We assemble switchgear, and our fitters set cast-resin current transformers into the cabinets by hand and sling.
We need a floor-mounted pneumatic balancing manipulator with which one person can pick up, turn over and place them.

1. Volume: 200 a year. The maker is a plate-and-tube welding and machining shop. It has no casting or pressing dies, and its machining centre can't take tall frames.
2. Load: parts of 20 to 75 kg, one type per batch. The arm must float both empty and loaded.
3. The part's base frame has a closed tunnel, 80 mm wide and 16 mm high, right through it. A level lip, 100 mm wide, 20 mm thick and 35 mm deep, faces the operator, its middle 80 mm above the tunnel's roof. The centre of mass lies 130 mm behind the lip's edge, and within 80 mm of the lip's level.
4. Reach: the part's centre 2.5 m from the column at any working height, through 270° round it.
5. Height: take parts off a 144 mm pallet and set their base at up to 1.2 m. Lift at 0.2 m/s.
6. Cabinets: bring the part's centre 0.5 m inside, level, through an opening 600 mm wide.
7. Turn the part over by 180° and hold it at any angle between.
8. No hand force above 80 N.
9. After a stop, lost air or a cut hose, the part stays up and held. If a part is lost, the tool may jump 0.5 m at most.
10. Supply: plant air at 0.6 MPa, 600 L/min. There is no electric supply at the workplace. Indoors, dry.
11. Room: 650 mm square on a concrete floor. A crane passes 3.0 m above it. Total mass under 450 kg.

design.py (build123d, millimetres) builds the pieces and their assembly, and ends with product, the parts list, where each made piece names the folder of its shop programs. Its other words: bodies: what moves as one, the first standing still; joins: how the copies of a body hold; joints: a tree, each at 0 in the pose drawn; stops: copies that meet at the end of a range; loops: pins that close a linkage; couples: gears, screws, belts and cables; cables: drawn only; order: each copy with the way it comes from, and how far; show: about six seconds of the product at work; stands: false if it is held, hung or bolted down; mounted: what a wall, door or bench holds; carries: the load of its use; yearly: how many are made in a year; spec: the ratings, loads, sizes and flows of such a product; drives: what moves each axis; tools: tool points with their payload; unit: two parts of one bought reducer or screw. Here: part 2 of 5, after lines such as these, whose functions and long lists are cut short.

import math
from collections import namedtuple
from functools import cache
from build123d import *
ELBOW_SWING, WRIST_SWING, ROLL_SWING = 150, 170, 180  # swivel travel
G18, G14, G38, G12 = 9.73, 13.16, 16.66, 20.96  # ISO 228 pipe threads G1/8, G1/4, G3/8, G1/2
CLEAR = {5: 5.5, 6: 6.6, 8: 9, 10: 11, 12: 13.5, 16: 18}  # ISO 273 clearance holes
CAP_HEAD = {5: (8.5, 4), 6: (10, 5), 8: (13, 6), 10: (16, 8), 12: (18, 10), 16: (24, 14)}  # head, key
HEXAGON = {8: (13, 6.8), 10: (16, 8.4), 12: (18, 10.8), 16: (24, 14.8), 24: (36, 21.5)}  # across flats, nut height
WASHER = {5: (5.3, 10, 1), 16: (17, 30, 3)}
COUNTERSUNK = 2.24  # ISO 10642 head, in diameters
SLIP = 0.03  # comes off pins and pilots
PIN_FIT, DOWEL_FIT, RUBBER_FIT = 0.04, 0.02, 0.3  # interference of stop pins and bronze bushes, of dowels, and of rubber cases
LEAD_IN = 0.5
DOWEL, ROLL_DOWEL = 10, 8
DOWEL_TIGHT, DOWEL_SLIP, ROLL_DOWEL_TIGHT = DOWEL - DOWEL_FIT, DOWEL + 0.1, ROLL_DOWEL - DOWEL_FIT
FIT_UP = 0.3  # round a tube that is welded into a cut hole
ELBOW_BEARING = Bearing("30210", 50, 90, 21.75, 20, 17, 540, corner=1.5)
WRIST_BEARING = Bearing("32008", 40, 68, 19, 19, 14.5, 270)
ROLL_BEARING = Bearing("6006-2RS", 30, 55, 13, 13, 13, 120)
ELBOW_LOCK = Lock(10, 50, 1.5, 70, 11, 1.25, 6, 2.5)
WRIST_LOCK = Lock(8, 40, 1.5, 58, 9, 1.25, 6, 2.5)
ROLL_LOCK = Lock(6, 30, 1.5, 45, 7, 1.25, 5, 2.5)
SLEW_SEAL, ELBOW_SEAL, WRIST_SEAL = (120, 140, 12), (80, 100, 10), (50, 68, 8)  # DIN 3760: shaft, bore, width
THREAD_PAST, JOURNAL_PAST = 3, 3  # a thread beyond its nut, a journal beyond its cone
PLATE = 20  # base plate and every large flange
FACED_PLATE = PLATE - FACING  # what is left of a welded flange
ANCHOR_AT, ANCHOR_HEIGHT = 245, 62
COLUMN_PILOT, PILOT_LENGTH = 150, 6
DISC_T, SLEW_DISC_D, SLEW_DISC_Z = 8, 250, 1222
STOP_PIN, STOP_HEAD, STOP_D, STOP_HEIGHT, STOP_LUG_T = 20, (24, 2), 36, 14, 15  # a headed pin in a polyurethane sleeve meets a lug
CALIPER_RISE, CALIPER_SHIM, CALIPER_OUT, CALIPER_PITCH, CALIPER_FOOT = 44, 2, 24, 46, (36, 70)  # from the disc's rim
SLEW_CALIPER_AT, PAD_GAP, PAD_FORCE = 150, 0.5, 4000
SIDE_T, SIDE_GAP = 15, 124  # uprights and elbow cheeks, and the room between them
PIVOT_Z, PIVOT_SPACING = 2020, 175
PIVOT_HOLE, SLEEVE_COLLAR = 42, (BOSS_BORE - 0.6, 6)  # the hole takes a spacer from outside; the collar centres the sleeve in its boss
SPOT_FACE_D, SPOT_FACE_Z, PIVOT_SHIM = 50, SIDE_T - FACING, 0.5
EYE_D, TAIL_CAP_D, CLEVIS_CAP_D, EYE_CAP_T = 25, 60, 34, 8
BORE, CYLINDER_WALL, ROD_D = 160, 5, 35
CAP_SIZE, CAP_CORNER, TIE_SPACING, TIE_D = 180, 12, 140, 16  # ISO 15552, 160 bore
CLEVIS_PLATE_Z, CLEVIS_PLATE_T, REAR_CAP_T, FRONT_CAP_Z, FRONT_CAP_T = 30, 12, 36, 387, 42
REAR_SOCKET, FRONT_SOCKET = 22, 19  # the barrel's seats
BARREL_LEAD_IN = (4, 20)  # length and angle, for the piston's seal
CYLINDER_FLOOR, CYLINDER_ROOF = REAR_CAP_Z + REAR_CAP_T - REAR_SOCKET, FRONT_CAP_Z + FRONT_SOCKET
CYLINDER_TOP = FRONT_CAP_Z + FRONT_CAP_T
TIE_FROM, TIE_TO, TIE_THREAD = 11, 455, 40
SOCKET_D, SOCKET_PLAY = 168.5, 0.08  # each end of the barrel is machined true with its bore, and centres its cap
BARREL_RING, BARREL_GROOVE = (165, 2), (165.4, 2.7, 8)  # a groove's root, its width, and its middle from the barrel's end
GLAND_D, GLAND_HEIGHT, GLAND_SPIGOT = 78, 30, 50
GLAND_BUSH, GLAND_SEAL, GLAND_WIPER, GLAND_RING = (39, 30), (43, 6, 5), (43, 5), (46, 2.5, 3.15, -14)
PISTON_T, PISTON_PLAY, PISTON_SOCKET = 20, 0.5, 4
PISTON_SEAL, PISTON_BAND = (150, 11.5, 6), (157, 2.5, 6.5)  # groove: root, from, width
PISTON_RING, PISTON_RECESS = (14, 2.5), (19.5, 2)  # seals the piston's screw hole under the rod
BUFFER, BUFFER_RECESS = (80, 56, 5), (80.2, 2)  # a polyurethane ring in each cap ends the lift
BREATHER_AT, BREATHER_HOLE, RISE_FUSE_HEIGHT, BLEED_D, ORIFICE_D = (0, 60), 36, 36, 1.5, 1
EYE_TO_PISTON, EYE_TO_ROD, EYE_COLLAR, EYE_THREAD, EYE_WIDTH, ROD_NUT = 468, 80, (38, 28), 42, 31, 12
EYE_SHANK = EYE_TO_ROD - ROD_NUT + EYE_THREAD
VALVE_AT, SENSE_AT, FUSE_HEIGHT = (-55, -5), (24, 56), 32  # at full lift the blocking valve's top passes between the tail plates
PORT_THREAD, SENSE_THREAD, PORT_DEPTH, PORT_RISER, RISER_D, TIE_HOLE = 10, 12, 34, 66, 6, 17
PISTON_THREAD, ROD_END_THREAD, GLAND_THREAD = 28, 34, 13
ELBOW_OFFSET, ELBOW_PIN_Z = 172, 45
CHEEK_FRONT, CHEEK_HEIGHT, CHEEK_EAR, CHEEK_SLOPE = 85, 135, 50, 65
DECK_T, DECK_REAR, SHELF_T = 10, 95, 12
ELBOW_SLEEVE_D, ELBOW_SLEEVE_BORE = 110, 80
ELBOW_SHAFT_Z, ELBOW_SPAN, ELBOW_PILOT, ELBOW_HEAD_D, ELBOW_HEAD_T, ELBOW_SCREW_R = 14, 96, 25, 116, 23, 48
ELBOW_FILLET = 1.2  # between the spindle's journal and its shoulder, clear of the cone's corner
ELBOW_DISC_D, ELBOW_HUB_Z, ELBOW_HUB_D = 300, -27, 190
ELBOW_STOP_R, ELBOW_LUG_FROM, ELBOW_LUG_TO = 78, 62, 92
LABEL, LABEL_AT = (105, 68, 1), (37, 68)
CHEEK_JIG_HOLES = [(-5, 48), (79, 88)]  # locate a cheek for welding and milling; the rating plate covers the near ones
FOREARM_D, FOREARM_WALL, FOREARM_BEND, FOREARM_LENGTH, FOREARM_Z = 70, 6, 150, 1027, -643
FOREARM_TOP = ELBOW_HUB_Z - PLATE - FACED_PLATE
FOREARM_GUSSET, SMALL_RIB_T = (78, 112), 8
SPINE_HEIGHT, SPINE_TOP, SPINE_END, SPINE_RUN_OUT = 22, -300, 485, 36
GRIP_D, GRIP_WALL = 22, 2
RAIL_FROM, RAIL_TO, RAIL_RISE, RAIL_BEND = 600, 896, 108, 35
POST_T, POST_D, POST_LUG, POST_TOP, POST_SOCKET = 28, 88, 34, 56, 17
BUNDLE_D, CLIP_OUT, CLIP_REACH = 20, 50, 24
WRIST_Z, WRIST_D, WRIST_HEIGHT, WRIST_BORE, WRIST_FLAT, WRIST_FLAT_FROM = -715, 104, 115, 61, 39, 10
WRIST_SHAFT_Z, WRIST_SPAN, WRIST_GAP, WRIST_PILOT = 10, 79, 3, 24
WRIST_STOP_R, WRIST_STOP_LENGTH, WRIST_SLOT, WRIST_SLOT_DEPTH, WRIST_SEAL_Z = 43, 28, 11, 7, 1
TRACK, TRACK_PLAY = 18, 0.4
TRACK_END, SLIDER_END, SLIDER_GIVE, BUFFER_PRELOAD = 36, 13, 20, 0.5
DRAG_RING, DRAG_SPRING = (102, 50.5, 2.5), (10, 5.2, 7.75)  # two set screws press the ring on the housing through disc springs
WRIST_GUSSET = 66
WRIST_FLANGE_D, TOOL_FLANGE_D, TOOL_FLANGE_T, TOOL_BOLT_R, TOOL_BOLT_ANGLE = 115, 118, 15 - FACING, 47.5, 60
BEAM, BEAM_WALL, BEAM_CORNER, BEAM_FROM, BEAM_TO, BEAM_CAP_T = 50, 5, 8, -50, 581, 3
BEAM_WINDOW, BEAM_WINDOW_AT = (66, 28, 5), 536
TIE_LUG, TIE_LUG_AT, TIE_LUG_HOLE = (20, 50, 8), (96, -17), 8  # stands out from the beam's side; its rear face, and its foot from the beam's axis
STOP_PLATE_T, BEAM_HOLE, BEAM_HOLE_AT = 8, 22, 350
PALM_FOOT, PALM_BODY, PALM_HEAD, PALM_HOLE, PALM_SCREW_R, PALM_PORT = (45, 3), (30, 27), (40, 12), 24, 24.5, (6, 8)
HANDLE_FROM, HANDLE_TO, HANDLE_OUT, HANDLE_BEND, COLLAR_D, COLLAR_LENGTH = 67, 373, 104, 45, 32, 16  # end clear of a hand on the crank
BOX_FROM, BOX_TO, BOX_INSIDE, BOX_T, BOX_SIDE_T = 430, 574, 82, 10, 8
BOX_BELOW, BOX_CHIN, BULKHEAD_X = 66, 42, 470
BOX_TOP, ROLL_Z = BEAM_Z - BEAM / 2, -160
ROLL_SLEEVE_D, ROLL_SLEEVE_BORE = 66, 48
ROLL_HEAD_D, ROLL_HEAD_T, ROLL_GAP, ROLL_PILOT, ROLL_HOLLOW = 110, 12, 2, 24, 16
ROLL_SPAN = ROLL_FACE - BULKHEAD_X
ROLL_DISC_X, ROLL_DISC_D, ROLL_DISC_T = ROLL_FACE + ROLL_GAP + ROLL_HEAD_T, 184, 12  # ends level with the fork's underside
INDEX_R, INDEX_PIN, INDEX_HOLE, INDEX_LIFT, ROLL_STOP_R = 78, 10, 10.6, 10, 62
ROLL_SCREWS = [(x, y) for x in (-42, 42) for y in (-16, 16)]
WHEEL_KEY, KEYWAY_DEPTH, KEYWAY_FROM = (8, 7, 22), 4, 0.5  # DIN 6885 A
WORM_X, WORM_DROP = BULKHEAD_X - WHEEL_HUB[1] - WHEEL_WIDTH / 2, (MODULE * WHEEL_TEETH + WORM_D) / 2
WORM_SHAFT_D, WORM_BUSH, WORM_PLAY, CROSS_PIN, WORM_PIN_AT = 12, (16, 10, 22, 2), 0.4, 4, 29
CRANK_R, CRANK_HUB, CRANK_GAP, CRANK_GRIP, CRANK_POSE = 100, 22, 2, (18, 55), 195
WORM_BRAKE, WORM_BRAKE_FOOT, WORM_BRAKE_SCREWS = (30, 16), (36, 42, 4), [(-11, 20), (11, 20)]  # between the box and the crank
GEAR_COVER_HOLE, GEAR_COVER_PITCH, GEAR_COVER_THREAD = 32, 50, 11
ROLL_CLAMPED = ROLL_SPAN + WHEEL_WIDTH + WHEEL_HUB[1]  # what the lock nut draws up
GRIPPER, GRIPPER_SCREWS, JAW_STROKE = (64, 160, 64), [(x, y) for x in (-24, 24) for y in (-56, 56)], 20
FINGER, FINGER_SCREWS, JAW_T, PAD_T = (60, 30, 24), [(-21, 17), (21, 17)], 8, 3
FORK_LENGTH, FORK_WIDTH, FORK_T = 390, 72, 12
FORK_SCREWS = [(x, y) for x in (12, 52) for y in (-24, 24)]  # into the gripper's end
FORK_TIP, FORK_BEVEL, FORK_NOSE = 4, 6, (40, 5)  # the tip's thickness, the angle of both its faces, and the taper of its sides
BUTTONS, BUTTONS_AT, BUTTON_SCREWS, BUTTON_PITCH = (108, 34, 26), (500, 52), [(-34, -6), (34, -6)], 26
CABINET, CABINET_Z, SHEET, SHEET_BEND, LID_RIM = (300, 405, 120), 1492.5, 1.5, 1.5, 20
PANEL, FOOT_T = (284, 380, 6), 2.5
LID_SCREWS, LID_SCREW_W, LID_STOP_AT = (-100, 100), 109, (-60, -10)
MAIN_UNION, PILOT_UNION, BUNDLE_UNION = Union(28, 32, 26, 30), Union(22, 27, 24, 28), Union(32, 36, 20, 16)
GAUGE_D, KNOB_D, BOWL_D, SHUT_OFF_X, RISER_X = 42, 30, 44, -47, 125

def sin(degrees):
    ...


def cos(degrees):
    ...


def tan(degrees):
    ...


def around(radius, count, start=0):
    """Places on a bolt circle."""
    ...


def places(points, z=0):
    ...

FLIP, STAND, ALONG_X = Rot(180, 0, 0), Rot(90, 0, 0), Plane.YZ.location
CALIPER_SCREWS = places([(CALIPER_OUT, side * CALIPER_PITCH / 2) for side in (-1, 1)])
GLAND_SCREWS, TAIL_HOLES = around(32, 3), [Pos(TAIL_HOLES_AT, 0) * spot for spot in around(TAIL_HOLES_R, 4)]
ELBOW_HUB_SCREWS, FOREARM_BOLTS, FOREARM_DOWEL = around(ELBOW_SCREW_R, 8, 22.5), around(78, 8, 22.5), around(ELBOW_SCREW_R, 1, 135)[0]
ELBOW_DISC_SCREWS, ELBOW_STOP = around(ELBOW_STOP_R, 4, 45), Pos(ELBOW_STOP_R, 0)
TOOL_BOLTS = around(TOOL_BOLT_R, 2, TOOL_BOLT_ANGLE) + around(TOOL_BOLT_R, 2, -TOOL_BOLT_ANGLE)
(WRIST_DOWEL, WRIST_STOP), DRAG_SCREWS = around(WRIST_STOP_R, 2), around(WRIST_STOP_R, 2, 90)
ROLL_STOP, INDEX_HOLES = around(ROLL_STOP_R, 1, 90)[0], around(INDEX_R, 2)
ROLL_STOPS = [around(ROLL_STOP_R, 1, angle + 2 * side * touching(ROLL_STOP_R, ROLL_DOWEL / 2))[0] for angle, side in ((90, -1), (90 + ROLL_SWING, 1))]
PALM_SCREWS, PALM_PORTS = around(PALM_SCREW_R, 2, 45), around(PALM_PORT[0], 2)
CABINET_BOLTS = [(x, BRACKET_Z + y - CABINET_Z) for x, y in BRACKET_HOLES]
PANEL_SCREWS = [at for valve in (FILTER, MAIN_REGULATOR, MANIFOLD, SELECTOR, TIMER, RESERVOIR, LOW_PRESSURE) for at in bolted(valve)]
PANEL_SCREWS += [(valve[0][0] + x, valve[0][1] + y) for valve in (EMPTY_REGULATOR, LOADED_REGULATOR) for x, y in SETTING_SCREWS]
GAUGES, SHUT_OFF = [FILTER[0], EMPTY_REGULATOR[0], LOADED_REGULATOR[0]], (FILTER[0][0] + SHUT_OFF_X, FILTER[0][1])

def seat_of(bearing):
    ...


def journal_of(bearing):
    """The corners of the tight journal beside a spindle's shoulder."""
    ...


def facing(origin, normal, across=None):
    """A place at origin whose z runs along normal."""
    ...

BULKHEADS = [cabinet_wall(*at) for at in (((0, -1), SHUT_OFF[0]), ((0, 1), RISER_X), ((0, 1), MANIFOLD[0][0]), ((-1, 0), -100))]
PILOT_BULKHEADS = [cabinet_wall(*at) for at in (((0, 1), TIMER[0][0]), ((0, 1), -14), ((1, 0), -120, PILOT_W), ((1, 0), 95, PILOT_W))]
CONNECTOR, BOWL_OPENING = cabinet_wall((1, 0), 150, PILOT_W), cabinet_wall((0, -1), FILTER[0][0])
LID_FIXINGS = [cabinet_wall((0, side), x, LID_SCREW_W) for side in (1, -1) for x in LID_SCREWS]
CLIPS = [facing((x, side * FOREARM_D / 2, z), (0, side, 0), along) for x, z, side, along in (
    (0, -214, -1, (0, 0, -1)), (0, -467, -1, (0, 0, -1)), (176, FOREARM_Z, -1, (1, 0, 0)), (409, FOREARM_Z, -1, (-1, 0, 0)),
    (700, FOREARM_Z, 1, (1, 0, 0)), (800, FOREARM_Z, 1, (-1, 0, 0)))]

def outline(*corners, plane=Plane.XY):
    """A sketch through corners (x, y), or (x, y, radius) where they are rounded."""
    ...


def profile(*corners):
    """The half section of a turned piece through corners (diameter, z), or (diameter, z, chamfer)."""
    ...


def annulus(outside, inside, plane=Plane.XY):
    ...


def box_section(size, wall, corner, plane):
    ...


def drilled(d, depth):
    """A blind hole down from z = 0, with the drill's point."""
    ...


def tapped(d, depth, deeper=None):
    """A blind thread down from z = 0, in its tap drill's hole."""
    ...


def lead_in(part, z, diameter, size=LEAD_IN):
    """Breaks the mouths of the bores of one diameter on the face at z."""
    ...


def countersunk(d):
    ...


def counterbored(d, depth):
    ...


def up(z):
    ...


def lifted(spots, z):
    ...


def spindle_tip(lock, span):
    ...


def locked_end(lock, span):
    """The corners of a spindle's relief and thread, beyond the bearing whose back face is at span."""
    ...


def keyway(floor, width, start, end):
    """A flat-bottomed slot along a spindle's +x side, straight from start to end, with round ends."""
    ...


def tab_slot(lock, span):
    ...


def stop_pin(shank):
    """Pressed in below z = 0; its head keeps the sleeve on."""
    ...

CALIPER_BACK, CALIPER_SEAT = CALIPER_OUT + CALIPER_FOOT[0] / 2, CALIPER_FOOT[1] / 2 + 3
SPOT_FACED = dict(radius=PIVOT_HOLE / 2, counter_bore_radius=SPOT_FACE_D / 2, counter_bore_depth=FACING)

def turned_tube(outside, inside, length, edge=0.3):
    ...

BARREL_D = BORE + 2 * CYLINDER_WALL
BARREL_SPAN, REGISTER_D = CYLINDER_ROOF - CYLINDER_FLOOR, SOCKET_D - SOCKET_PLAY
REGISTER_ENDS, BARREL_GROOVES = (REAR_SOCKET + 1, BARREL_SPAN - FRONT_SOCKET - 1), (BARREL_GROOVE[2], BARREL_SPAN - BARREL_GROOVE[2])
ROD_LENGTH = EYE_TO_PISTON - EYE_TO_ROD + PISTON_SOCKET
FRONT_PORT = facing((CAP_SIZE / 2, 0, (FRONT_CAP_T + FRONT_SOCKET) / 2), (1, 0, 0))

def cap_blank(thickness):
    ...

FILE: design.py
def make_front_cap():
    with BuildPart() as cap:
        add(cap_blank(FRONT_CAP_T))
        Hole(SOCKET_D / 2, FRONT_SOCKET)
        Hole(BUFFER_RECESS[0] / 2, FRONT_SOCKET + BUFFER_RECESS[1])
        for at, d in (((0, 0), GLAND_SPIGOT), (VALVE_AT, G38), (SENSE_AT, ORIFICE_D)):
            with Locations(at):
                Hole(d / 2)
        with Locations((*SENSE_AT, FRONT_CAP_T)):  # the load-sensing valve's port; the orifice damps its diaphragm
            add(tapped(G14, SENSE_THREAD), mode=Mode.SUBTRACT)
        with Locations(*lifted(GLAND_SCREWS, FRONT_CAP_T)):
            add(tapped(6, GLAND_THREAD), mode=Mode.SUBTRACT)
        with Locations(FRONT_PORT):  # plugged test port
            add(tapped(G18, PORT_THREAD, PORT_DEPTH), mode=Mode.SUBTRACT)
        with Locations(Pos(PORT_RISER, 0, FRONT_SOCKET) * FLIP):
            add(drilled(RISER_D, (FRONT_CAP_T - FRONT_SOCKET) / 2), mode=Mode.SUBTRACT)
    return lead_in(lead_in(cap.part, 0, SOCKET_D, 2 * LEAD_IN), FRONT_CAP_T, GLAND_SPIGOT, 2 * LEAD_IN)


def make_cylinder_barrel():
    """Honed, with its registers and ends ground in the same holding, and hard-anodised; the piston goes in at the rear."""
    (run, angle), (root, width, _), (rear, front) = BARREL_LEAD_IN, BARREL_GROOVE, REGISTER_ENDS
    with BuildPart() as barrel:
        revolve(profile((BORE + 2 * run * tan(angle), 0), (REGISTER_D, 0), (REGISTER_D, rear), (BARREL_D, rear), (BARREL_D, front), (REGISTER_D, front),
                        (REGISTER_D, BARREL_SPAN), (BORE, BARREL_SPAN), (BORE, run)), Axis.Z)
        for z in BARREL_GROOVES:
            extrude(annulus(BARREL_D, root, Plane.XY.offset(z)), width / 2, both=True, mode=Mode.SUBTRACT)
    return barrel.part


def make_tie_rod():
    with BuildPart() as rod:
        revolve(profile((0, 0), (TIE_D, 0, 1), (TIE_D, TIE_TO - TIE_FROM, 1), (0, TIE_TO - TIE_FROM)), Axis.Z)
    return rod.part


def make_piston():
    outside = BORE - PISTON_PLAY
    grooves = [corner for root, z, width in (PISTON_BAND, PISTON_SEAL) for corner in ((outside, z), (root, z), (root, z + width), (outside, z + width))]
    seat, (recess, depth) = PISTON_T - PISTON_SOCKET, PISTON_RECESS
    with BuildPart() as piston:
        revolve(profile((0, 0), (outside, 0, 0.5), *grooves, (outside, PISTON_T, 0.5), (ROD_D + 0.05, PISTON_T, 0.5),
                        (ROD_D + 0.05, seat), (recess, seat), (recess, seat - depth), (0, seat - depth)), Axis.Z)
        with Locations(FLIP):
            CounterSinkHole(**countersunk(12))
    return piston.part


def make_piston_rod():
    """Chromed shafting; its top takes an M24 x 2 rod end."""
    with BuildPart() as rod:
        revolve(profile((0, 0), (ROD_D, 0, LEAD_IN), (ROD_D, ROD_LENGTH, 1), (0, ROD_LENGTH)), Axis.Z)
        with Locations(FLIP):
            add(tapped(12, PISTON_THREAD), mode=Mode.SUBTRACT)
        with Locations((0, 0, ROD_LENGTH)):
            add(tapped(24, ROD_END_THREAD), mode=Mode.SUBTRACT)
    return rod.part


GLAND_FOOT = CYLINDER_ROOF - CYLINDER_TOP
GLAND_SEAL_Z = GLAND_HEIGHT - GLAND_WIPER[1] - GLAND_SEAL[2] - GLAND_SEAL[1]
GLAND_FLOOR = 14  # under its screws' heads


def make_gland():
    spigot, land, bush_top = GLAND_SPIGOT - 2 * SLIP, ROD_D + 0.6, GLAND_FOOT + GLAND_BUSH[1]
    root, _, width, z = GLAND_RING
    seal_top, wiper_z = GLAND_SEAL_Z + GLAND_SEAL[1], GLAND_HEIGHT - GLAND_WIPER[1]
    with BuildPart() as gland:
        revolve(profile((spigot, GLAND_FOOT, 1), (spigot, z), (root, z), (root, z + width), (spigot, z + width),
                        (spigot, 0), (GLAND_D, 0, 0.5), (GLAND_D, GLAND_HEIGHT, 1),
                        (GLAND_WIPER[0], GLAND_HEIGHT, 0.5), (GLAND_WIPER[0], wiper_z), (land, wiper_z),
                        (land, seal_top), (GLAND_SEAL[0], seal_top), (GLAND_SEAL[0], GLAND_SEAL_Z),
                        (land, GLAND_SEAL_Z), (land, bush_top), (GLAND_BUSH[0], bush_top), (GLAND_BUSH[0], GLAND_FOOT, 0.5)), Axis.Z)
        with Locations(*lifted(GLAND_SCREWS, GLAND_HEIGHT)):
            CounterBoreHole(**counterbored(6, GLAND_HEIGHT - GLAND_FLOOR), depth=GLAND_HEIGHT + 1)
    return gland.part


# ================================================================ elbow
ELBOW_DISC_MIDDLE = ELBOW_HUB_Z + DISC_T / 2
CHEEK_PIVOTS = [(ELBOW_OFFSET, ELBOW_PIN_Z + rise) for rise in (0, PIVOT_SPACING)]
ELBOW_CALIPER = Rot(0, 0, 180) * Pos(ELBOW_DISC_D / 2, 0)
ELBOW_NIPPLE = facing((ELBOW_SLEEVE_D / 2, 0, 62), (1, 0, 0))


def make_elbow_cheek():
    ear = CHEEK_PIVOTS[1]
    brow = (ear[0] - CHEEK_EAR * sin(CHEEK_SLOPE), ear[1] + CHEEK_EAR * cos(CHEEK_SLOPE))
    knee = brow[0] - (brow[1] - CHEEK_HEIGHT) / tan(CHEEK_SLOPE)
    with BuildPart() as cheek:
        with BuildSketch():
            add(outline((-CHEEK_FRONT, 0), (ear[0] + CHEEK_EAR, 0, 35), (ear[0] + CHEEK_EAR, ear[1]), brow, (knee, CHEEK_HEIGHT, 90), (-CHEEK_FRONT, CHEEK_HEIGHT, 6)))
            with Locations(ear):
                Circle(CHEEK_EAR)
        extrude(amount=SIDE_T)
        with Locations(*places(CHEEK_PIVOTS, SIDE_T)):
            CounterBoreHole(**SPOT_FACED)
        with Locations(*CHEEK_JIG_HOLES):
            Hole(CLEAR[5] / 2)
    return lead_in(cheek.part, SPOT_FACE_Z, PIVOT_HOLE)


def make_far_elbow_cheek():
    with BuildPart() as cheek:
        mirror(make_elbow_cheek(), Plane.XY.offset(SIDE_T / 2))
    return cheek.part


@cache
def deck(rear):
    half = SIDE_GAP / 2
    with BuildPart() as plate:
        extrude(outline((-CHEEK_FRONT, -half), (rear, -half), (rear, half), (-CHEEK_FRONT, half)), DECK_T)
        Hole((ELBOW_SLEEVE_D + FIT_UP) / 2)
    return plate.part


def make_lower_deck():
    return deck(DECK_REAR)


def make_elbow_lug():
    """Hangs under the lower deck; each of its sides ends the swing one way."""
    half = ELBOW_STOP_R * sin(ELBOW_SWING) - STOP_D / 2
    with BuildPart() as lug:
        extrude(outline((ELBOW_LUG_FROM, -half, 2), (ELBOW_LUG_TO, -half), (ELBOW_LUG_TO, half), (ELBOW_LUG_FROM, half, 2)), STOP_LUG_T)
    return lug.part


def make_elbow_stop():
    return stop_pin(DISC_T + PLATE - 1)


def make_upper_deck():
    return deck(68)


def make_elbow_front():
    with BuildPart() as plate:
        Box(SIDE_GAP, CHEEK_HEIGHT - 2 * DECK_T, DECK_T, align=(Align.CENTER, Align.MIN, Align.MIN))
    return plate.part


def make_caliper_shelf():
    nose, root = -ELBOW_DISC_D / 2 - CALIPER_BACK, CALIPER_SEAT + 10
    with BuildPart() as shelf:
        extrude(outline((-CHEEK_FRONT, root), (nose, CALIPER_SEAT, 8), (nose, -CALIPER_SEAT, 8), (-CHEEK_FRONT, -root)), SHELF_T)
        with Locations(*[ELBOW_CALIPER * spot for spot in CALIPER_SCREWS]):
            Hole(CLEAR[12] / 2)
    return shelf.part


def make_rating_plate():
    with BuildPart() as plate:
        with BuildSketch():
            RectangleRounded(LABEL[0], LABEL[1], 3)
        extrude(amount=LABEL[2])
    return plate.part


def make_elbow_sleeve():
    seat, lower, upper = seat_of(ELBOW_BEARING), ELBOW_SHAFT_Z + ELBOW_BEARING.width, ELBOW_SHAFT_Z + ELBOW_SPAN - ELBOW_BEARING.width
    _, seal, depth = ELBOW_SEAL
    with BuildPart() as sleeve:
        revolve(profile((ELBOW_SLEEVE_D, 0, 1), (ELBOW_SLEEVE_D, CHEEK_HEIGHT, 1), (seat, CHEEK_HEIGHT, 1), (seat, upper), (ELBOW_SLEEVE_BORE, upper),
                        (ELBOW_SLEEVE_BORE, lower), (seat, lower), (seat, depth, 1), (seal, depth), (seal, 0, 1)), Axis.Z)
        with Locations(ELBOW_NIPPLE):
            Hole(6 / 2, (ELBOW_SLEEVE_D - ELBOW_SLEEVE_BORE) / 2 + 3)
    return sleeve.part


def make_elbow_spindle():
    """z = 0 is the shoulder of its seal land. The hub's eight 10.9 screws, at 65 N m, keep its flange shut to twice the rated moment."""
    face, pilot, land = ELBOW_HUB_Z - ELBOW_SHAFT_Z, ELBOW_PILOT - SLIP, ELBOW_SEAL[0]
    end, back = face - PLATE - PILOT_LENGTH, face + ELBOW_HEAD_T
    with BuildPart() as spindle:
        revolve(profile((0, end), (pilot, end, 1), (pilot, face), (ELBOW_HEAD_D, face, 0.5), (ELBOW_HEAD_D, back, 0.5), (land, back), (land, -2.5), (land - 8, 0),
                        *journal_of(ELBOW_BEARING), (ELBOW_BEARING.bore, ELBOW_BEARING.cone + JOURNAL_PAST),
                        *locked_end(ELBOW_LOCK, ELBOW_SPAN), (0, spindle_tip(ELBOW_LOCK, ELBOW_SPAN))), Axis.Z)
        fillet(spindle.edges().sort_by_distance((0, ELBOW_BEARING.bore / 2, 0))[0], ELBOW_FILLET)
        add(tab_slot(ELBOW_LOCK, ELBOW_SPAN), mode=Mode.SUBTRACT)
        for spots, d in ((ELBOW_HUB_SCREWS, 10), ([FOREARM_DOWEL], DOWEL_SLIP)):
            with Locations(*spots):
                Hole(d / 2)
    return spindle.part


ELBOW_HUB_FLOOR = 9  # under its screws' heads
STOP_SLIP = STOP_PIN + 0.2


def make_elbow_hub():
    with BuildPart() as hub:
        extrude(annulus(ELBOW_HUB_D, ELBOW_PILOT), PLATE)
        for spots, d in ((FOREARM_BOLTS, 12), (ELBOW_DISC_SCREWS, 8), ([ELBOW_STOP], STOP_PIN), ([FOREARM_DOWEL], DOWEL_TIGHT)):
            with Locations(*spots):
                Hole(d / 2)
        with Locations(*[spot * FLIP for spot in ELBOW_HUB_SCREWS]):
            CounterBoreHole(**counterbored(10, PLATE - ELBOW_HUB_FLOOR))
    return lead_in(hub.part, PLATE, ELBOW_PILOT)


def make_elbow_disc():
    with BuildPart() as disc:
        extrude(annulus(ELBOW_DISC_D, ELBOW_HEAD_D + 1), DISC_T)
        with Locations(ELBOW_STOP):
            Hole(STOP_SLIP / 2)
        with Locations(*lifted(ELBOW_DISC_SCREWS, DISC_T)):
            CounterSinkHole(**countersunk(8))
    return disc.part


# ================================================================ forearm
def make_forearm_flange():
    with BuildPart() as flange:
        extrude(annulus(ELBOW_HUB_D, ELBOW_PILOT), FACED_PLATE)
        for spots, d in ((FOREARM_BOLTS, CLEAR[12]), ([FOREARM_DOWEL], DOWEL_SLIP)):
            with Locations(*spots):
                Hole(d / 2)
    return lead_in(flange.part, FACED_PLATE, ELBOW_PILOT)


CLIP_SCREWS = [clip * Pos(-CLIP_REACH, 0) for clip in CLIPS]


def make_forearm_tube():
    with BuildPart() as tube:
        with BuildLine() as path:
            FilletPolyline((0, 0, FOREARM_TOP), (0, 0, FOREARM_Z), (FOREARM_LENGTH - WRIST_FLAT, 0, FOREARM_Z), radius=FOREARM_BEND)
        sweep(annulus(FOREARM_D, FOREARM_D - 2 * FOREARM_WALL, Plane.XY.offset(FOREARM_TOP)), path.line)
        with Locations(*CLIP_SCREWS):
            Hole(5 / 2, FOREARM_WALL + 2)
    return tube.part


def make_forearm_gusset():
    root, (reach, height) = FOREARM_D / 2, FOREARM_GUSSET
    with BuildPart() as gusset:
        extrude(outline((root, -7), (root + 7, 0), (reach, 0), (reach, -8), (root + 4, -height), (root, -height)), SMALL_RIB_T)
    return gusset.part


def make_forearm_spine():
    """The rib inside the bend."""
    x, z = FOREARM_D / 2, FOREARM_Z + FOREARM_D / 2
    with BuildPart() as spine:
        extrude(outline((x, SPINE_TOP), (x, z, FOREARM_BEND - x), (SPINE_END, z), (SPINE_END, z + 4), (SPINE_END - SPINE_RUN_OUT, z + SPINE_HEIGHT),
                        (x + SPINE_HEIGHT + 4, z + SPINE_HEIGHT, FOREARM_BEND - 10), (x + SPINE_HEIGHT + 4, SPINE_TOP - SPINE_RUN_OUT), (x + 4, SPINE_TOP)), SMALL_RIB_T)
    return spine.part


def bent_grip(width, leg, radius):
    """A U of tube in the XY plane, with its ends on the x axis."""
    with BuildPart() as grip:
        with BuildLine() as path:
            FilletPolyline((0, 0), (0, leg), (width, leg), (width, 0), radius=radius)
        sweep(annulus(GRIP_D, GRIP_D - 2 * GRIP_WALL, Plane.XZ), path.line)
    return grip.part


RAIL_FOOT = POST_TOP - POST_SOCKET
POST_MOUTH, POST_BORE = facing((0, POST_TOP, POST_T / 2), (0, 1, 0)), GRIP_D + 0.5
POST_SCREW = facing((POST_LUG / 2, RAIL_FOOT + 8, POST_T / 2), (1, 0, 0))


def make_hand_rail():
    return bent_grip(RAIL_TO - RAIL_FROM, RAIL_RISE - RAIL_FOOT, RAIL_BEND)


def make_rail_post():
    with BuildPart() as post:
        with BuildSketch() as shape:
            Circle(POST_D / 2)
            add(outline((-POST_LUG / 2, 0), (POST_LUG / 2, 0), (POST_LUG / 2, POST_TOP, 3), (-POST_LUG / 2, POST_TOP, 3)))
            fillet([corner for corner in shape.vertices() if abs(abs(corner.X) - POST_LUG / 2) < 0.01 and 0 < corner.Y < POST_D / 2], 8)
            Circle((FOREARM_D + FIT_UP) / 2, mode=Mode.SUBTRACT)
        extrude(amount=POST_T)
        with Locations(POST_MOUTH):
            Hole(POST_BORE / 2, POST_SOCKET)
        with Locations(POST_SCREW):
            Hole(6 / 2, 9)
    return post.part


# ================================================================ wrist
WRIST_NIPPLE = facing((WRIST_D / 2, 0, 50), (1, 0, 0))
WRIST_SLOT_END = WRIST_SWING - math.degrees((WRIST_SLOT - DOWEL) / 2 / WRIST_STOP_R)


def stop_arc(end, width):
    """A slot about the wrist's axis, whose ends have their centres so many degrees to each side of the stop dowel."""
    with BuildSketch() as slot:
        for start in (180 - end, 180):
            SlotArc(Edge.make_circle(WRIST_STOP_R, Plane.XY, start, start + end), width)
    return slot.sketch


def stop_sector(start, end):
    """Between two radii, counted from the stop dowel."""
    return outline((0, 0), *[(-WRIST_FLANGE_D * cos(angle), -WRIST_FLANGE_D * sin(angle)) for angle in (start, end)])


def make_wrist_housing():
    seat, lower, upper = seat_of(WRIST_BEARING), WRIST_SHAFT_Z + WRIST_BEARING.width, WRIST_SHAFT_Z + WRIST_SPAN - WRIST_BEARING.width
    with BuildPart() as housing:
        revolve(profile((WRIST_D, 0, 1), (WRIST_D, WRIST_HEIGHT, 1), (seat, WRIST_HEIGHT, 1), (seat, upper),
                        (WRIST_BORE, upper), (WRIST_BORE, lower), (seat, lower), (seat, 0, 1)), Axis.Z)
        with Locations((-WRIST_FLAT, 0, WRIST_FLAT_FROM)):  # the flat that the forearm is welded to
            Box(WRIST_D, WRIST_D, WRIST_HEIGHT, align=(Align.MAX, Align.CENTER, Align.MIN), mode=Mode.SUBTRACT)
        extrude(stop_arc(WRIST_SLOT_END, WRIST_SLOT), WRIST_SLOT_DEPTH, mode=Mode.SUBTRACT)  # the stop dowel's slot
        with Locations(WRIST_NIPPLE):
            Hole(6 / 2, (WRIST_D - WRIST_BORE) / 2 + 3)
    return housing.part


def make_wrist_gusset():
    drop = FOREARM_Z - FOREARM_D / 2 - WRIST_Z - WRIST_FLAT_FROM - 1
    with BuildPart() as gusset:
        extrude(outline((0, -5), (-5, 0), (-WRIST_GUSSET, 0), (-WRIST_GUSSET, -4), (-14, -drop), (0, -drop)), SMALL_RIB_T)
    return gusset.part

def make_wrist_spindle():
    """z = 0 is the shoulder of its collar."""
    top, pilot, collar = -WRIST_SHAFT_Z - WRIST_GAP, WRIST_PILOT - SLIP, WRIST_SEAL[0]
    face = top - PLATE
    with BuildPart() as spindle:
        revolve(profile((0, face - PILOT_LENGTH), (pilot, face - PILOT_LENGTH, 1), (pilot, face), (WRIST_FLANGE_D, face, 0.5),
                        (WRIST_FLANGE_D, top, 1), (collar, top), (collar, 0, 1),
                        *journal_of(WRIST_BEARING), (WRIST_BEARING.bore, WRIST_BEARING.cone + JOURNAL_PAST),
                        *locked_end(WRIST_LOCK, WRIST_SPAN), (0, spindle_tip(WRIST_LOCK, WRIST_SPAN))), Axis.Z)
        add(tab_slot(WRIST_LOCK, WRIST_SPAN), mode=Mode.SUBTRACT)
        extrude(up(face) * stop_arc(TRACK_END, TRACK), PLATE, mode=Mode.SUBTRACT)
        for spots, d in ((TOOL_BOLTS, 10), ([WRIST_DOWEL], DOWEL_TIGHT), (DRAG_SCREWS, 12)):  # tool flange: 4 x M10 on PCD 95
            with Locations(*spots):
                Hole(d / 2)
    return spindle.part


def make_stop_slider():
    """Greased; the friction ring above and the tool flange below keep it in its track."""
    with BuildPart() as slider:
        with BuildSketch() as shape:
            add(annulus(2 * WRIST_STOP_R + TRACK - TRACK_PLAY, 2 * WRIST_STOP_R - TRACK + TRACK_PLAY))
            add(stop_sector(-SLIDER_END, SLIDER_END), mode=Mode.INTERSECT)
            fillet(shape.vertices(), 1)
        extrude(amount=PLATE)
        with Locations(WRIST_STOP):
            Hole(DOWEL_TIGHT / 2)
    return slider.part


def make_wrist_buffer():
    """Microcellular polyurethane, 650 kg/m3. A loaded tool that swings into the stop at 0.5 m/s squeezes it to half its length: 11 J over 17 degrees, at 2 kN."""
    with BuildPart() as buffer:
        with BuildSketch():
            add(stop_arc(TRACK_END + BUFFER_PRELOAD, TRACK - TRACK_PLAY))
            add(stop_sector(SLIDER_END - BUFFER_PRELOAD, 2 * TRACK_END), mode=Mode.INTERSECT)
        extrude(amount=PLATE)
    return buffer.part


def make_friction_ring():
    """Turns with the wrist dowel and rubs dry under the housing: 11 N m keep a loaded tool from drifting, and take 35 N at the handles."""
    with BuildPart() as ring:
        extrude(annulus(*DRAG_RING[:2]), DRAG_RING[2])
        extrude(stop_arc(SLIDER_GIVE, WRIST_SLOT), DRAG_RING[2], mode=Mode.SUBTRACT)
        with Locations(WRIST_DOWEL):
            Hole((DOWEL + FIT_UP) / 2)
    return ring.part


# ================================================================ tool
def make_tool_flange():
    with BuildPart() as flange:
        extrude(annulus(TOOL_FLANGE_D, WRIST_PILOT), TOOL_FLANGE_T)
        for spots, d in ((TOOL_BOLTS, CLEAR[10]), ([WRIST_DOWEL], DOWEL_SLIP), (DRAG_SCREWS, CLEAR[8])):  # a key reaches the friction screws
            with Locations(*spots):
                Hole(d / 2)
    return lead_in(flange.part, TOOL_FLANGE_T, WRIST_PILOT)


BEAM_EXIT = Pos(BEAM_HOLE_AT, 0, -BEAM / 2) * FLIP


def make_tool_beam():
    with BuildPart() as beam:
        extrude(box_section(BEAM, BEAM_WALL, BEAM_CORNER, Plane.YZ.offset(BEAM_FROM)), BEAM_TO - BEAM_FROM)
        with BuildSketch(), Locations((BEAM_WINDOW_AT, 0)):
            RectangleRounded(*BEAM_WINDOW)
        extrude(amount=BEAM, mode=Mode.SUBTRACT)
        with Locations(BEAM_EXIT):
            Hole(BEAM_HOLE / 2, BEAM_WALL + 1)
    return beam.part


def beam_end():
    """Leaves half of the beam's wall for the weld."""
    with BuildSketch() as end:
        RectangleRounded(BEAM - BEAM_WALL, BEAM - BEAM_WALL, BEAM_CORNER - BEAM_WALL / 2)
    return end.sketch


def make_beam_cap():
    with BuildPart() as cap:
        extrude(beam_end(), BEAM_CAP_T)
    return cap.part


def make_stop_plate():
    """Shuts the beam's rear end and carries the palm stop."""
    with BuildPart() as plate:
        extrude(beam_end(), STOP_PLATE_T)
        Hole(PALM_HOLE / 2)
        with Locations(*PALM_SCREWS):
            Hole(5 / 2)
    return plate.part


def make_tie_lug():
    """x = 0 lies on the beam's side."""
    width, height, thickness = TIE_LUG
    with BuildPart() as lug:
        extrude(outline((0, 0), (width, 0, 8), (width, height, 8), (0, height, 8)), thickness)
        with Locations((width / 2, height - width / 2)):
            Hole(TIE_LUG_HOLE / 2)
    return lug.part


def make_loop_handle():
    return bent_grip(HANDLE_TO - HANDLE_FROM, HANDLE_OUT - BEAM / 2, HANDLE_BEND)


def make_handle_collar():
    return turned_tube(COLLAR_D, GRIP_D + FIT_UP, COLLAR_LENGTH, 0.5)


BOX_ABOVE, BOX_HALF = BOX_TOP - ROLL_Z, BOX_INSIDE / 2 + BOX_SIDE_T
BUTTON_TAPS, WORM_HOLE = [Pos(BUTTONS_AT[0] - x, BUTTONS_AT[1] + y) for x, y in BUTTON_SCREWS], Pos(WORM_X, -WORM_DROP)
WORM_BRAKE_TAPS = [WORM_HOLE * spot for spot in places(WORM_BRAKE_SCREWS)]
# The gear cover's screws, in the rear edge of the top plate and the lower edge of the rear plate
TOP_TAPS = [facing((0, side * GEAR_COVER_PITCH / 2, BOX_T / 2), (-1, 0, 0)) for side in (-1, 1)]
REAR_TAP = facing((0, -BOX_BELOW, BOX_T / 2), (0, -1, 0))


def make_box_top():
    with BuildPart() as plate:
        Box(BOX_TO - BOX_FROM, BOX_INSIDE, BOX_T, align=(Align.MIN, Align.CENTER, Align.MIN))
        with Locations(*TOP_TAPS):
            add(tapped(5, GEAR_COVER_THREAD), mode=Mode.SUBTRACT)
    return plate.part


def make_box_side():
    """x along the tool, y up from the roll axis."""
    with BuildPart() as plate:
        extrude(outline((BOX_FROM, BOX_ABOVE), (BOX_FROM, -BOX_BELOW, 3), (BULKHEAD_X + BOX_T + 6, -BOX_BELOW, 10), (BOX_TO, -BOX_CHIN), (BOX_TO, BOX_ABOVE)), BOX_SIDE_T)
        for spots, d in ((BUTTON_TAPS + WORM_BRAKE_TAPS, 5), ([WORM_HOLE], WORM_BUSH[0])):
            with Locations(*spots):
                Hole(d / 2)
    return plate.part


def make_box_rear():
    half = BOX_INSIDE / 2
    with BuildPart() as plate:
        extrude(outline((-half, -BOX_BELOW), (half, -BOX_BELOW), (half, BOX_ABOVE - BOX_T), (-half, BOX_ABOVE - BOX_T)), BOX_T)
        Hole((ROLL_SLEEVE_D + FIT_UP) / 2)
        with Locations(REAR_TAP):
            add(tapped(5, GEAR_COVER_THREAD), mode=Mode.SUBTRACT)
    return plate.part


# In the gear cover, which lies with its back on z = 0 and its floor on y = 0
GEAR_COVER_HEIGHT, GEAR_COVER_FLOOR = BOX_ABOVE + BOX_BELOW + SHEET, BULKHEAD_X + BOX_T - BOX_FROM + SHEET + 2
GEAR_COVER_SCREWS = [Pos(side * GEAR_COVER_PITCH / 2, GEAR_COVER_HEIGHT - BOX_T / 2) * FLIP for side in (-1, 1)]
GEAR_COVER_SCREWS += [facing((0, 0, BULKHEAD_X + BOX_T / 2 - BOX_FROM + SHEET), (0, -1, 0))]
GEAR_COVER_AXIS = Pos(0, BOX_BELOW + SHEET)


def make_gear_cover():
    """Shuts the worm's room from behind and below; the gripper's tubes pass through it."""
    height, floor = GEAR_COVER_HEIGHT, GEAR_COVER_FLOOR
    with BuildPart() as cover:
        extrude(outline((height, 0), (height, SHEET), (SHEET, SHEET, SHEET_BEND), (SHEET, floor), (0, floor), (0, 0, SHEET_BEND + SHEET), plane=Plane.YZ), BOX_HALF, both=True)
        with Locations(*GEAR_COVER_SCREWS):
            Hole(CLEAR[5] / 2, SHEET + 1)
        with Locations(GEAR_COVER_AXIS):
            Hole(GEAR_COVER_HOLE / 2)
    return cover.part


# Along the worm's axis, from the middle of the box toward the crank
CRANK_Z = BOX_HALF + WORM_BRAKE[1] + CRANK_GAP
CROSS_PINS = [Pos(0, 0, z) * ALONG_X for z in (WORM_PIN_AT, CRANK_Z + CRANK_HUB / 2)]


def make_worm_shaft():
    d, end = WORM_SHAFT_D - SLIP, CRANK_Z + CRANK_HUB
    with BuildPart() as shaft:
        revolve(profile((0, -BOX_HALF), (d, -BOX_HALF, LEAD_IN), (d, end, LEAD_IN), (0, end)), Axis.Z)
        with Locations(*CROSS_PINS):
            Hole(CROSS_PIN / 2)
    return shaft.part


def make_box_front():
    half = BOX_HALF
    with BuildPart() as plate:
        extrude(outline((-half, -76, 10), (half, -76, 10), (half, -26, 6), (INDEX_R + 18, -18, 10), (INDEX_R + 18, 18, 10),
                        (half, 26, 6), (half, BOX_ABOVE), (-half, BOX_ABOVE)), BOX_T)
        Hole((ROLL_SLEEVE_D + FIT_UP) / 2)
        for spots, d in ((ROLL_STOPS, ROLL_DOWEL_TIGHT), (INDEX_HOLES[:1], 16)):
            with Locations(*spots):
                Hole(d / 2)
    return plate.part


def make_roll_sleeve():
    seat, width = seat_of(ROLL_BEARING), ROLL_BEARING.width
    with BuildPart() as sleeve:
        revolve(profile((ROLL_SLEEVE_D, 0, 0.5), (ROLL_SLEEVE_D, ROLL_SPAN, 0.5), (seat, ROLL_SPAN, 0.5),
                        (seat, ROLL_SPAN - width), (ROLL_SLEEVE_BORE, ROLL_SPAN - width),
                        (ROLL_SLEEVE_BORE, width), (seat, width), (seat, 0, 0.5)), Axis.Z)
    return sleeve.part


def make_roll_spacer():
    return turned_tube(37, ROLL_BEARING.bore + 0.3, ROLL_SPAN - 2 * ROLL_BEARING.width)


KEY_MIDDLE, KEY_FLOOR = ROLL_SPAN + KEYWAY_FROM + WHEEL_KEY[2] / 2, ROLL_BEARING.bore / 2 - KEYWAY_DEPTH
KEY_STRAIGHT = [KEY_MIDDLE + side * (WHEEL_KEY[2] - WHEEL_KEY[0]) / 2 for side in (-1, 1)]


def make_roll_spindle():
    """Hollow for the gripper's tubes; z = 0 is its bearing shoulder."""
    face, pilot = -ROLL_GAP - ROLL_HEAD_T, ROLL_PILOT - SLIP
    with BuildPart() as spindle:
        revolve(profile((ROLL_HOLLOW, face - PILOT_LENGTH), (pilot, face - PILOT_LENGTH, 1), (pilot, face),
                        (ROLL_HEAD_D, face, 0.5), (ROLL_HEAD_D, -ROLL_GAP, 0.5), (37, -ROLL_GAP), (37, 0),
                        (ROLL_BEARING.bore, 0), *locked_end(ROLL_LOCK, ROLL_CLAMPED), (ROLL_HOLLOW, spindle_tip(ROLL_LOCK, ROLL_CLAMPED))), Axis.Z)
        add(tab_slot(ROLL_LOCK, ROLL_CLAMPED), mode=Mode.SUBTRACT)
        add(keyway(KEY_FLOOR, WHEEL_KEY[0], *KEY_STRAIGHT), mode=Mode.SUBTRACT)
        with Locations(*places(ROLL_SCREWS)):
            Hole(8 / 2)
    return spindle.part


def make_roll_disc():
    with BuildPart() as disc:
        with BuildSketch():
            Circle(ROLL_DISC_D / 2)
            with Locations(around(ROLL_DISC_D / 2 - 17, 1, 20)[0]):  # thumb lobe
                Circle(24)
        extrude(amount=ROLL_DISC_T)
        for spots, d in (([Pos()], ROLL_PILOT), (INDEX_HOLES, INDEX_HOLE), ([ROLL_STOP], ROLL_DOWEL_TIGHT)):
            with Locations(*spots):
                Hole(d / 2)
        with Locations(*places(ROLL_SCREWS, ROLL_DISC_T), *[spot * FLIP for spot in places(GRIPPER_SCREWS)]):
            CounterSinkHole(**countersunk(8))
    return lead_in(disc.part, 0, ROLL_PILOT)


def make_fork():
    """Slides into the tunnel of the transformer's base frame, and so carries it either way up; the fingers take the frame's upstand and keep it on."""
    half, toe, (nose, taper) = FORK_WIDTH / 2, FORK_LENGTH - 14, FORK_NOSE
    side = [(1, half, 4), (FORK_LENGTH - nose, half), (FORK_LENGTH, half - taper, 3), (FORK_LENGTH, half - 13, 3), (toe, half - 13, 6)]
    edge = (FORK_T - FORK_TIP) / 2
    with BuildPart() as fork:
        with BuildSketch():
            add(outline(*side, *[(x, -y, *radius) for x, y, *radius in side[::-1]]))
            for x, y, length, width in ((125, 0, 60, 22), (232, -14.5, 110, 17), (232, 14.5, 110, 17), (331, 0, 56, 46)):
                with Locations((x, y)):
                    RectangleRounded(length, width, 6, mode=Mode.SUBTRACT)
        extrude(amount=FORK_T)
        for z, way in ((FORK_T - edge, 1), (edge, -1)):
            split(bisect_by=Plane((FORK_LENGTH, 0, z), z_dir=(sin(FORK_BEVEL), 0, way * cos(FORK_BEVEL))), keep=Keep.BOTTOM)
        with Locations(*[spot * FLIP for spot in places(FORK_SCREWS)]):
            CounterSinkHole(**countersunk(8))
    return fork.part


FINGER_FLOOR = 12.5  # under its screws' heads


def make_finger():
    with BuildPart() as finger:
        Box(*FINGER, align=(Align.CENTER, Align.MIN, Align.MIN))
        with Locations(*places(FINGER_SCREWS, FINGER[2])):
            CounterBoreHole(**counterbored(6, FINGER[2] - FINGER_FLOOR))
    return finger.part


def make_finger_pad():
    with BuildPart() as pad:
        with BuildSketch():
            RectangleRounded(FINGER[0], FINGER[2], 2)
        extrude(amount=PAD_T)
    return pad.part


# ================================================================ valve cabinet
def sheet_pan(width, height, depth):
    """A sheet with its four edges bent up; the corners are left open."""
    bend = SHEET_BEND + SHEET

    def channel(half, plane):
        side = [(half, depth), (half, 0, bend)]
        inner = [(half - SHEET, SHEET, SHEET_BEND), (half - SHEET, depth)]
        return outline(*side, *[(-x, *rest) for x, *rest in side[::-1] + inner[::-1]], *inner, plane=plane)

    with BuildPart() as pan:
        extrude(channel(width / 2, Plane.XZ), height / 2 - bend, both=True)
        extrude(channel(height / 2, Plane.YZ), width / 2 - bend, both=True)
    return pan.part


CABINET_HOLES = [(places(CABINET_BOLTS), CLEAR[8]), (BULKHEADS, MAIN_UNION.d + 0.5), (PILOT_BULKHEADS, PILOT_UNION.d + 0.5), ([CONNECTOR], BUNDLE_UNION.d + 0.5),
                 (LID_FIXINGS, CLEAR[5]), ([BOWL_OPENING], BOWL_D + 8)]  # the filter's bowl drains and comes off through the floor


def make_cabinet():
    with BuildPart() as cabinet:
        add(sheet_pan(*CABINET))
        for spots, d in CABINET_HOLES:
            with Locations(*spots):
                Hole(d / 2, SHEET + 1)
    return cabinet.part


LID = Pos(0, 0, CABINET[2]) * Rot(0, 180, 0)  # in the cabinet
LID_STOP = Pos(*LID_STOP_AT, CABINET[2])
LID_NUTS = [spot * up(-2 * SHEET - 0.2) * FLIP for spot in LID_FIXINGS] + [LID_STOP * spot * up(-SHEET) * FLIP for spot in PALM_SCREWS]
LID_SIZE = (CABINET[0] - 2 * SHEET - 1, CABINET[1] - 2 * SHEET - 0.4, LID_RIM)
LID_HOLES = [([LID * spot for spot in spots], d) for spots, d in (
    (places(GAUGES, CABINET[2]), GAUGE_D + 2), (places([SHUT_OFF], CABINET[2]), KNOB_D + 2), ([LID_STOP], PALM_HOLE), (LID_NUTS, 6.4))]  # the last for M5 clinch nuts


def make_cabinet_lid():
    with BuildPart() as lid:
        add(sheet_pan(*LID_SIZE))
        for spots, d in LID_HOLES:
            with Locations(*spots):
                Hole(d / 2, SHEET + 1)
    return lid.part


def make_valve_panel():
    with BuildPart() as panel:
        with BuildSketch():
            RectangleRounded(PANEL[0], PANEL[1], 8)
        extrude(amount=PANEL[2])
        for spots, d in ((CABINET_BOLTS, CLEAR[8]), (PANEL_SCREWS, 5)):
            with Locations(*spots):
                Hole(d / 2)
    return panel.part


# ================================================================ bought: fasteners
def hexagon(flats, plane=Plane.XY):
    with BuildSketch(plane) as sketch:
        RegularPolygon(flats / 2, 6, major_radius=False)
    return sketch.sketch


@cache
def hexagon_head(flats, height):
    corner = flats / cos(30)
    bevel = (corner - flats) / 2 * tan(38.6)
    with BuildPart() as head:
        extrude(hexagon(flats), height)
        revolve(profile((0, 0), (flats, 0), (corner, bevel), (corner, height - bevel), (flats, height), (0, height)), Axis.Z, mode=Mode.INTERSECT)
    return head.part


def make_cap_screw(d, length):
    head, key = CAP_HEAD[d]
    with BuildPart() as screw:
        revolve(profile((0, -length), (d, -length, 0.6), (d, 0), (head, 0), (head, d, 0.09 * d), (0, d)), Axis.Z)
        extrude(hexagon(key, Plane.XY.offset(d)), -0.55 * d, mode=Mode.SUBTRACT)
    return screw.part


def make_countersunk_screw(d, length):
    with BuildPart() as screw:
        revolve(profile((0, -length), (d, -length, 0.1 * d), (d, (1 - COUNTERSUNK) * d / 2), (COUNTERSUNK * d, 0), (0, 0)), Axis.Z)
        extrude(hexagon({8: 5, 10: 6, 12: 8}[d]), -0.44 * d, mode=Mode.SUBTRACT)
    return screw.part


def make_button_screw(length):
    """M5."""
    with BuildPart() as screw:
        revolve(profile((0, -length), (5, -length, 0.6), (5, 0), (9.5, 0), (9.5, 0.4), (8.6, 1.1), (6.8, 2), (3.8, 2.75), (0, 2.75)), Axis.Z)
        extrude(hexagon(3, Plane.XY.offset(2.75)), -1.65, mode=Mode.SUBTRACT)
    return screw.part


def make_set_screw(d, length, key):
    with BuildPart() as screw:
        revolve(profile((0, -length), (d, -length, 0.6), (d, 0), (0, 0)), Axis.Z)
        extrude(hexagon(key), -0.6 * min(d, length), mode=Mode.SUBTRACT)
    return screw.part


def make_hexagon_bolt(length):
    """M12."""
    with BuildPart() as bolt:
        add(hexagon_head(HEXAGON[12][0], 7.5))
        revolve(profile((0, -length), (12, -length, 0.6), (12, 0), (0, 0)), Axis.Z)
    return bolt.part


def make_nut(d, flats=None, height=None):
    with BuildPart() as nut:
        add(hexagon_head(flats or HEXAGON[d][0], height or HEXAGON[d][1]))
        Hole(d / 2)
    return nut.part


def make_nylon_nut():
    """M8."""
    flats, height = HEXAGON[8]
    with BuildPart() as nut:
        add(hexagon_head(flats, height))
        revolve(profile((0, height), (flats - 0.8, height), (flats - 2.6, height + 2.4), (0, height + 2.4)), Axis.Z)
        Hole(8 / 2)
    return nut.part


def make_ring(outside, inside, height):
    """A washer, shim, plain bush, guide band or buffer."""
    with BuildPart() as ring:
        extrude(annulus(outside, inside), height)
    return ring.part


def make_washer(d):
    inside, outside, height = WASHER[d]
    return make_ring(outside, inside, height)


def make_dowel(d, length):
    with BuildPart() as dowel:
        revolve(profile((0, 0), (d, 0, d / 10), (d, length, d / 10), (0, length)), Axis.Z)
    return dowel.part


def make_floor_anchor():
    """The part of the stud that stands above the floor."""
    with BuildPart() as stud:
        revolve(profile((0, 0), (16, 0), (16, ANCHOR_HEIGHT - 8), (11, ANCHOR_HEIGHT - 6), (11, ANCHOR_HEIGHT), (0, ANCHOR_HEIGHT)), Axis.Z)
    return stud.part


def make_clinch_nut():
    with BuildPart() as nut:
        revolve(profile((5, -0.9), (6.4, -0.9), (6.4, 0), (8.7, 0), (8.7, 2), (5, 2)), Axis.Z)
    return nut.part


# ================================================================ bought: bearings and seals
def race(bearing, share):
    return bearing.bore + share * (bearing.outside - bearing.bore)


def make_cone(bearing):
    """Inner ring with its rollers, standing on its back face."""
    start = bearing.width - bearing.cup
    with BuildPart() as cone:
        revolve(profile((bearing.bore, 0, bearing.corner), (race(bearing, 0.4), 0), (race(bearing, 0.4), 1.5), (race(bearing, 0.8) - 0.1, start),
                        (race(bearing, 0.8 - 0.22 * (bearing.cone - 1.5 - start) / bearing.cup) - 0.1, bearing.cone - 1.5), (race(bearing, 0.25), bearing.cone - 1.5),
                        (race(bearing, 0.25), bearing.cone), (bearing.bore, bearing.cone, 0.5)), Axis.Z)
    return cone.part


def make_cup(bearing):
    start = bearing.width - bearing.cup
    with BuildPart() as cup:
        revolve(profile((race(bearing, 0.8), start), (bearing.outside, start), (bearing.outside, bearing.width, 1), (race(bearing, 0.58), bearing.width)), Axis.Z)
    return cup.part


def ball_track(bearing, play=0):
    with BuildPart() as track:
        with Locations(*[(0, 0, bearing.width * (row + 0.5) / bearing.rows) for row in range(bearing.rows)]):
            Torus(race(bearing, 0.5) / 2, (0.17 - 0.02 * bearing.rows) * (bearing.outside - bearing.bore) + play)
    return track.part


def make_inner_ring(bearing):
    with BuildPart() as ring:
        revolve(profile((bearing.bore, 0, 0.6), (race(bearing, 0.32), 0), (race(bearing, 0.32), bearing.width), (bearing.bore, bearing.width, 0.6)), Axis.Z)
        add(ball_track(bearing, 0.05), mode=Mode.SUBTRACT)
    return ring.part


def make_outer_ring(bearing):
    """With its balls and seals."""
    inside, seal, width = race(bearing, 0.32) + 0.1, race(bearing, 0.68), bearing.width
    with BuildPart() as ring:
        revolve(profile((inside, 0.6), (seal, 0.6), (seal, 0), (bearing.outside, 0, 0.6), (bearing.outside, width, 0.6),
                        (seal, width), (seal, width - 0.6), (inside, width - 0.6)), Axis.Z)
        add(ball_track(bearing))
    return ring.part


def make_lock_nut(lock):
    with BuildPart() as nut:
        revolve(profile((lock.thread, 0), (lock.outside, 0, 3), (lock.outside, lock.height, 0.5), (lock.thread, lock.height)), Axis.Z)
        with Locations(*around(lock.outside / 2, 4, 45)):
            Box(5, lock.key, 3 * lock.height, mode=Mode.SUBTRACT)
    return nut.part


def make_tab_washer(lock):
    with BuildPart() as washer:
        with BuildSketch():
            add(annulus(lock.outside - 6, lock.thread + 0.2))
            with Locations((lock.thread / 2, 0)):
                Rectangle(2 * lock.tab, lock.key)
            with Locations(*around(lock.outside / 2 - 2, 12, 15)):
                Rectangle(5, lock.key - 1)
        extrude(amount=lock.washer)
    return washer.part


def make_lip_seal(shaft, bore, width):
    """Its closed face is at z = 0."""
    middle = (shaft + bore) / 2
    with BuildPart() as seal:
        revolve(profile((shaft + 1, 0), (bore + RUBBER_FIT, 0), (bore + RUBBER_FIT, width, 0.4), (bore - 3, width), (bore - 3, 0.25 * width),
                        (middle - 1, 0.25 * width), (shaft + 3, 0.85 * width), (shaft - 0.4, 0.7 * width)), Axis.Z)
    return seal.part


def make_end_cap(bore, width):
    """Rubber-cased and a little over its bore; its closed face is at z = 0."""
    with BuildPart() as cap:
        revolve(profile((0, 0), (bore + RUBBER_FIT, 0), (bore + RUBBER_FIT, width, 0.5), (bore - 5, width), (bore - 5, 2), (0, 2)), Axis.Z)
    return cap.part


def make_o_ring(bore, cord):
    with BuildPart() as ring:
        Torus((bore + cord) / 2, cord / 2)
    return ring.part


def make_groove_seal(root, runs_on, width):
    """A pneumatic seal with a narrow crown, pressed a little into the face that it runs on."""
    way = math.copysign(1, runs_on - root)
    with BuildPart() as seal:
        revolve(profile((root, 0.5), (runs_on - 4 * way, 0.5), (runs_on + 1.4 * way, width / 2 - 0.6), (runs_on + 1.4 * way, width / 2 + 0.6),
                        (runs_on - 4 * way, width - 0.5), (root, width - 0.5)), Axis.Z)
    return seal.part


def make_flanged_bush(shaft, size):
    outside, length, flange, thickness = size
    with BuildPart() as bush:
        revolve(profile((shaft + 0.04, thickness), (flange, thickness), (flange, 0), (outside + PIN_FIT, 0),
                        (outside + PIN_FIT, thickness - length, 0.4), (shaft + 0.04, thickness - length)), Axis.Z)
    return bush.part


def make_grease_nipple():
    with BuildPart() as nipple:
        extrude(hexagon(7), 3)
        revolve(profile((0, -5.5), (6, -5.5, 0.5), (6, 0), (4.6, 0), (4.6, 5), (6.5, 6.5), (6.5, 8), (4.4, 10), (0, 10)), Axis.Z)
    return nipple.part


# ================================================================ bought: mechanical units
def make_rod_end():
    """The head of ISO 12240-4 series K, 25 mm eye, on a collar and an M24 x 2 stud; the eye's axis is y."""
    (collar, height), shoulder = EYE_COLLAR, EYE_THREAD - EYE_SHANK
    with BuildPart() as end:
        Cylinder(30, 22, rotation=(90, 0, 0))
        revolve(profile((0, -EYE_SHANK), (24, -EYE_SHANK, 1), (24, shoulder), (collar, shoulder, 1), (collar, shoulder + height, 2),
                        (22, shoulder + height), (21, -26), (0, -26)), Axis.Z)
        with Locations((0, 0, -27)):
            Box(32, 22, 18)
        with Locations(facing((30, 0, 0), (1, 0, 0))):  # grease nipple
            Cylinder(4.5, 10)
        Sphere(21.45, mode=Mode.SUBTRACT)
    return end.part


def make_rod_end_ball():
    with BuildPart() as ball:
        Sphere(21.4)
        Box(50, 50, EYE_WIDTH, mode=Mode.INTERSECT)
        Hole(EYE_D / 2)
    return ball.part


CALIPER_PAD, CALIPER_PAD_X, CALIPER_PAD_T = (50, 18), -10, 14
CHAMBER_D, CHAMBER_X, CHAMBER_FROM, CHAMBER_TO = 70, 80, 24, 86
CALIPER_PORT = Pos(CHAMBER_X, 0, CHAMBER_TO)


def caliper_pad(z, play=0):
    with BuildSketch(Plane.XY.offset(z)) as pad, Locations((CALIPER_PAD_X, 0)):
        SlotOverall(CALIPER_PAD[0] + play, CALIPER_PAD[1] + play, rotation=90)
    return pad.sketch


def make_caliper():
    """Origin on the disc's rim, in its middle plane; x points away from the disc. Springs apply it through a lever, and air lets it go."""
    # Its jaw floats 1.5 mm each way on its foot, so that both pads bear; the two are one solid here
    gap, throat = DISC_T / 2, CALIPER_BACK - CALIPER_FOOT[0]
    with BuildPart() as caliper:
        extrude(outline((throat, -24), (CALIPER_BACK, -24, 10), (CALIPER_BACK, CALIPER_RISE), (throat, CALIPER_RISE), plane=Plane.XZ), CALIPER_FOOT[1] / 2, both=True)
        for way in (1, -1):  # jaws
            extrude(outline((-20, way * (gap + 3)), (throat, way * (gap + 3)), (throat, way * 24), (-20, way * 24, 4), plane=Plane.XZ), 28, both=True)
        extrude(caliper_pad(-gap - 0.2), -4)  # fixed pad
        extrude(outline((CALIPER_BACK, -6), (CHAMBER_X + 14, 12, 8), (CHAMBER_X + 14, CHAMBER_FROM), (CALIPER_BACK, CHAMBER_FROM), plane=Plane.XZ), 15, both=True)  # lever
        with Locations((CHAMBER_X, 0)):  # spring and air chamber
            add(revolve(profile((0, CHAMBER_FROM), (CHAMBER_D, CHAMBER_FROM, 3), (CHAMBER_D, CHAMBER_TO, 3), (0, CHAMBER_TO)), Axis.Z, mode=Mode.PRIVATE))
        with Locations(CALIPER_PORT):
            Hole(G14 / 2, 12)
        extrude(caliper_pad(gap + PAD_GAP, 0.06), CALIPER_PAD_T, mode=Mode.SUBTRACT)
        with Locations(*lifted(CALIPER_SCREWS, CALIPER_RISE)):
            Hole(12 / 2, 22)
    return caliper.part


def make_caliper_pad():
    with BuildPart() as pad:
        extrude(caliper_pad(DISC_T / 2 + PAD_GAP), CALIPER_PAD_T)
    return pad.part
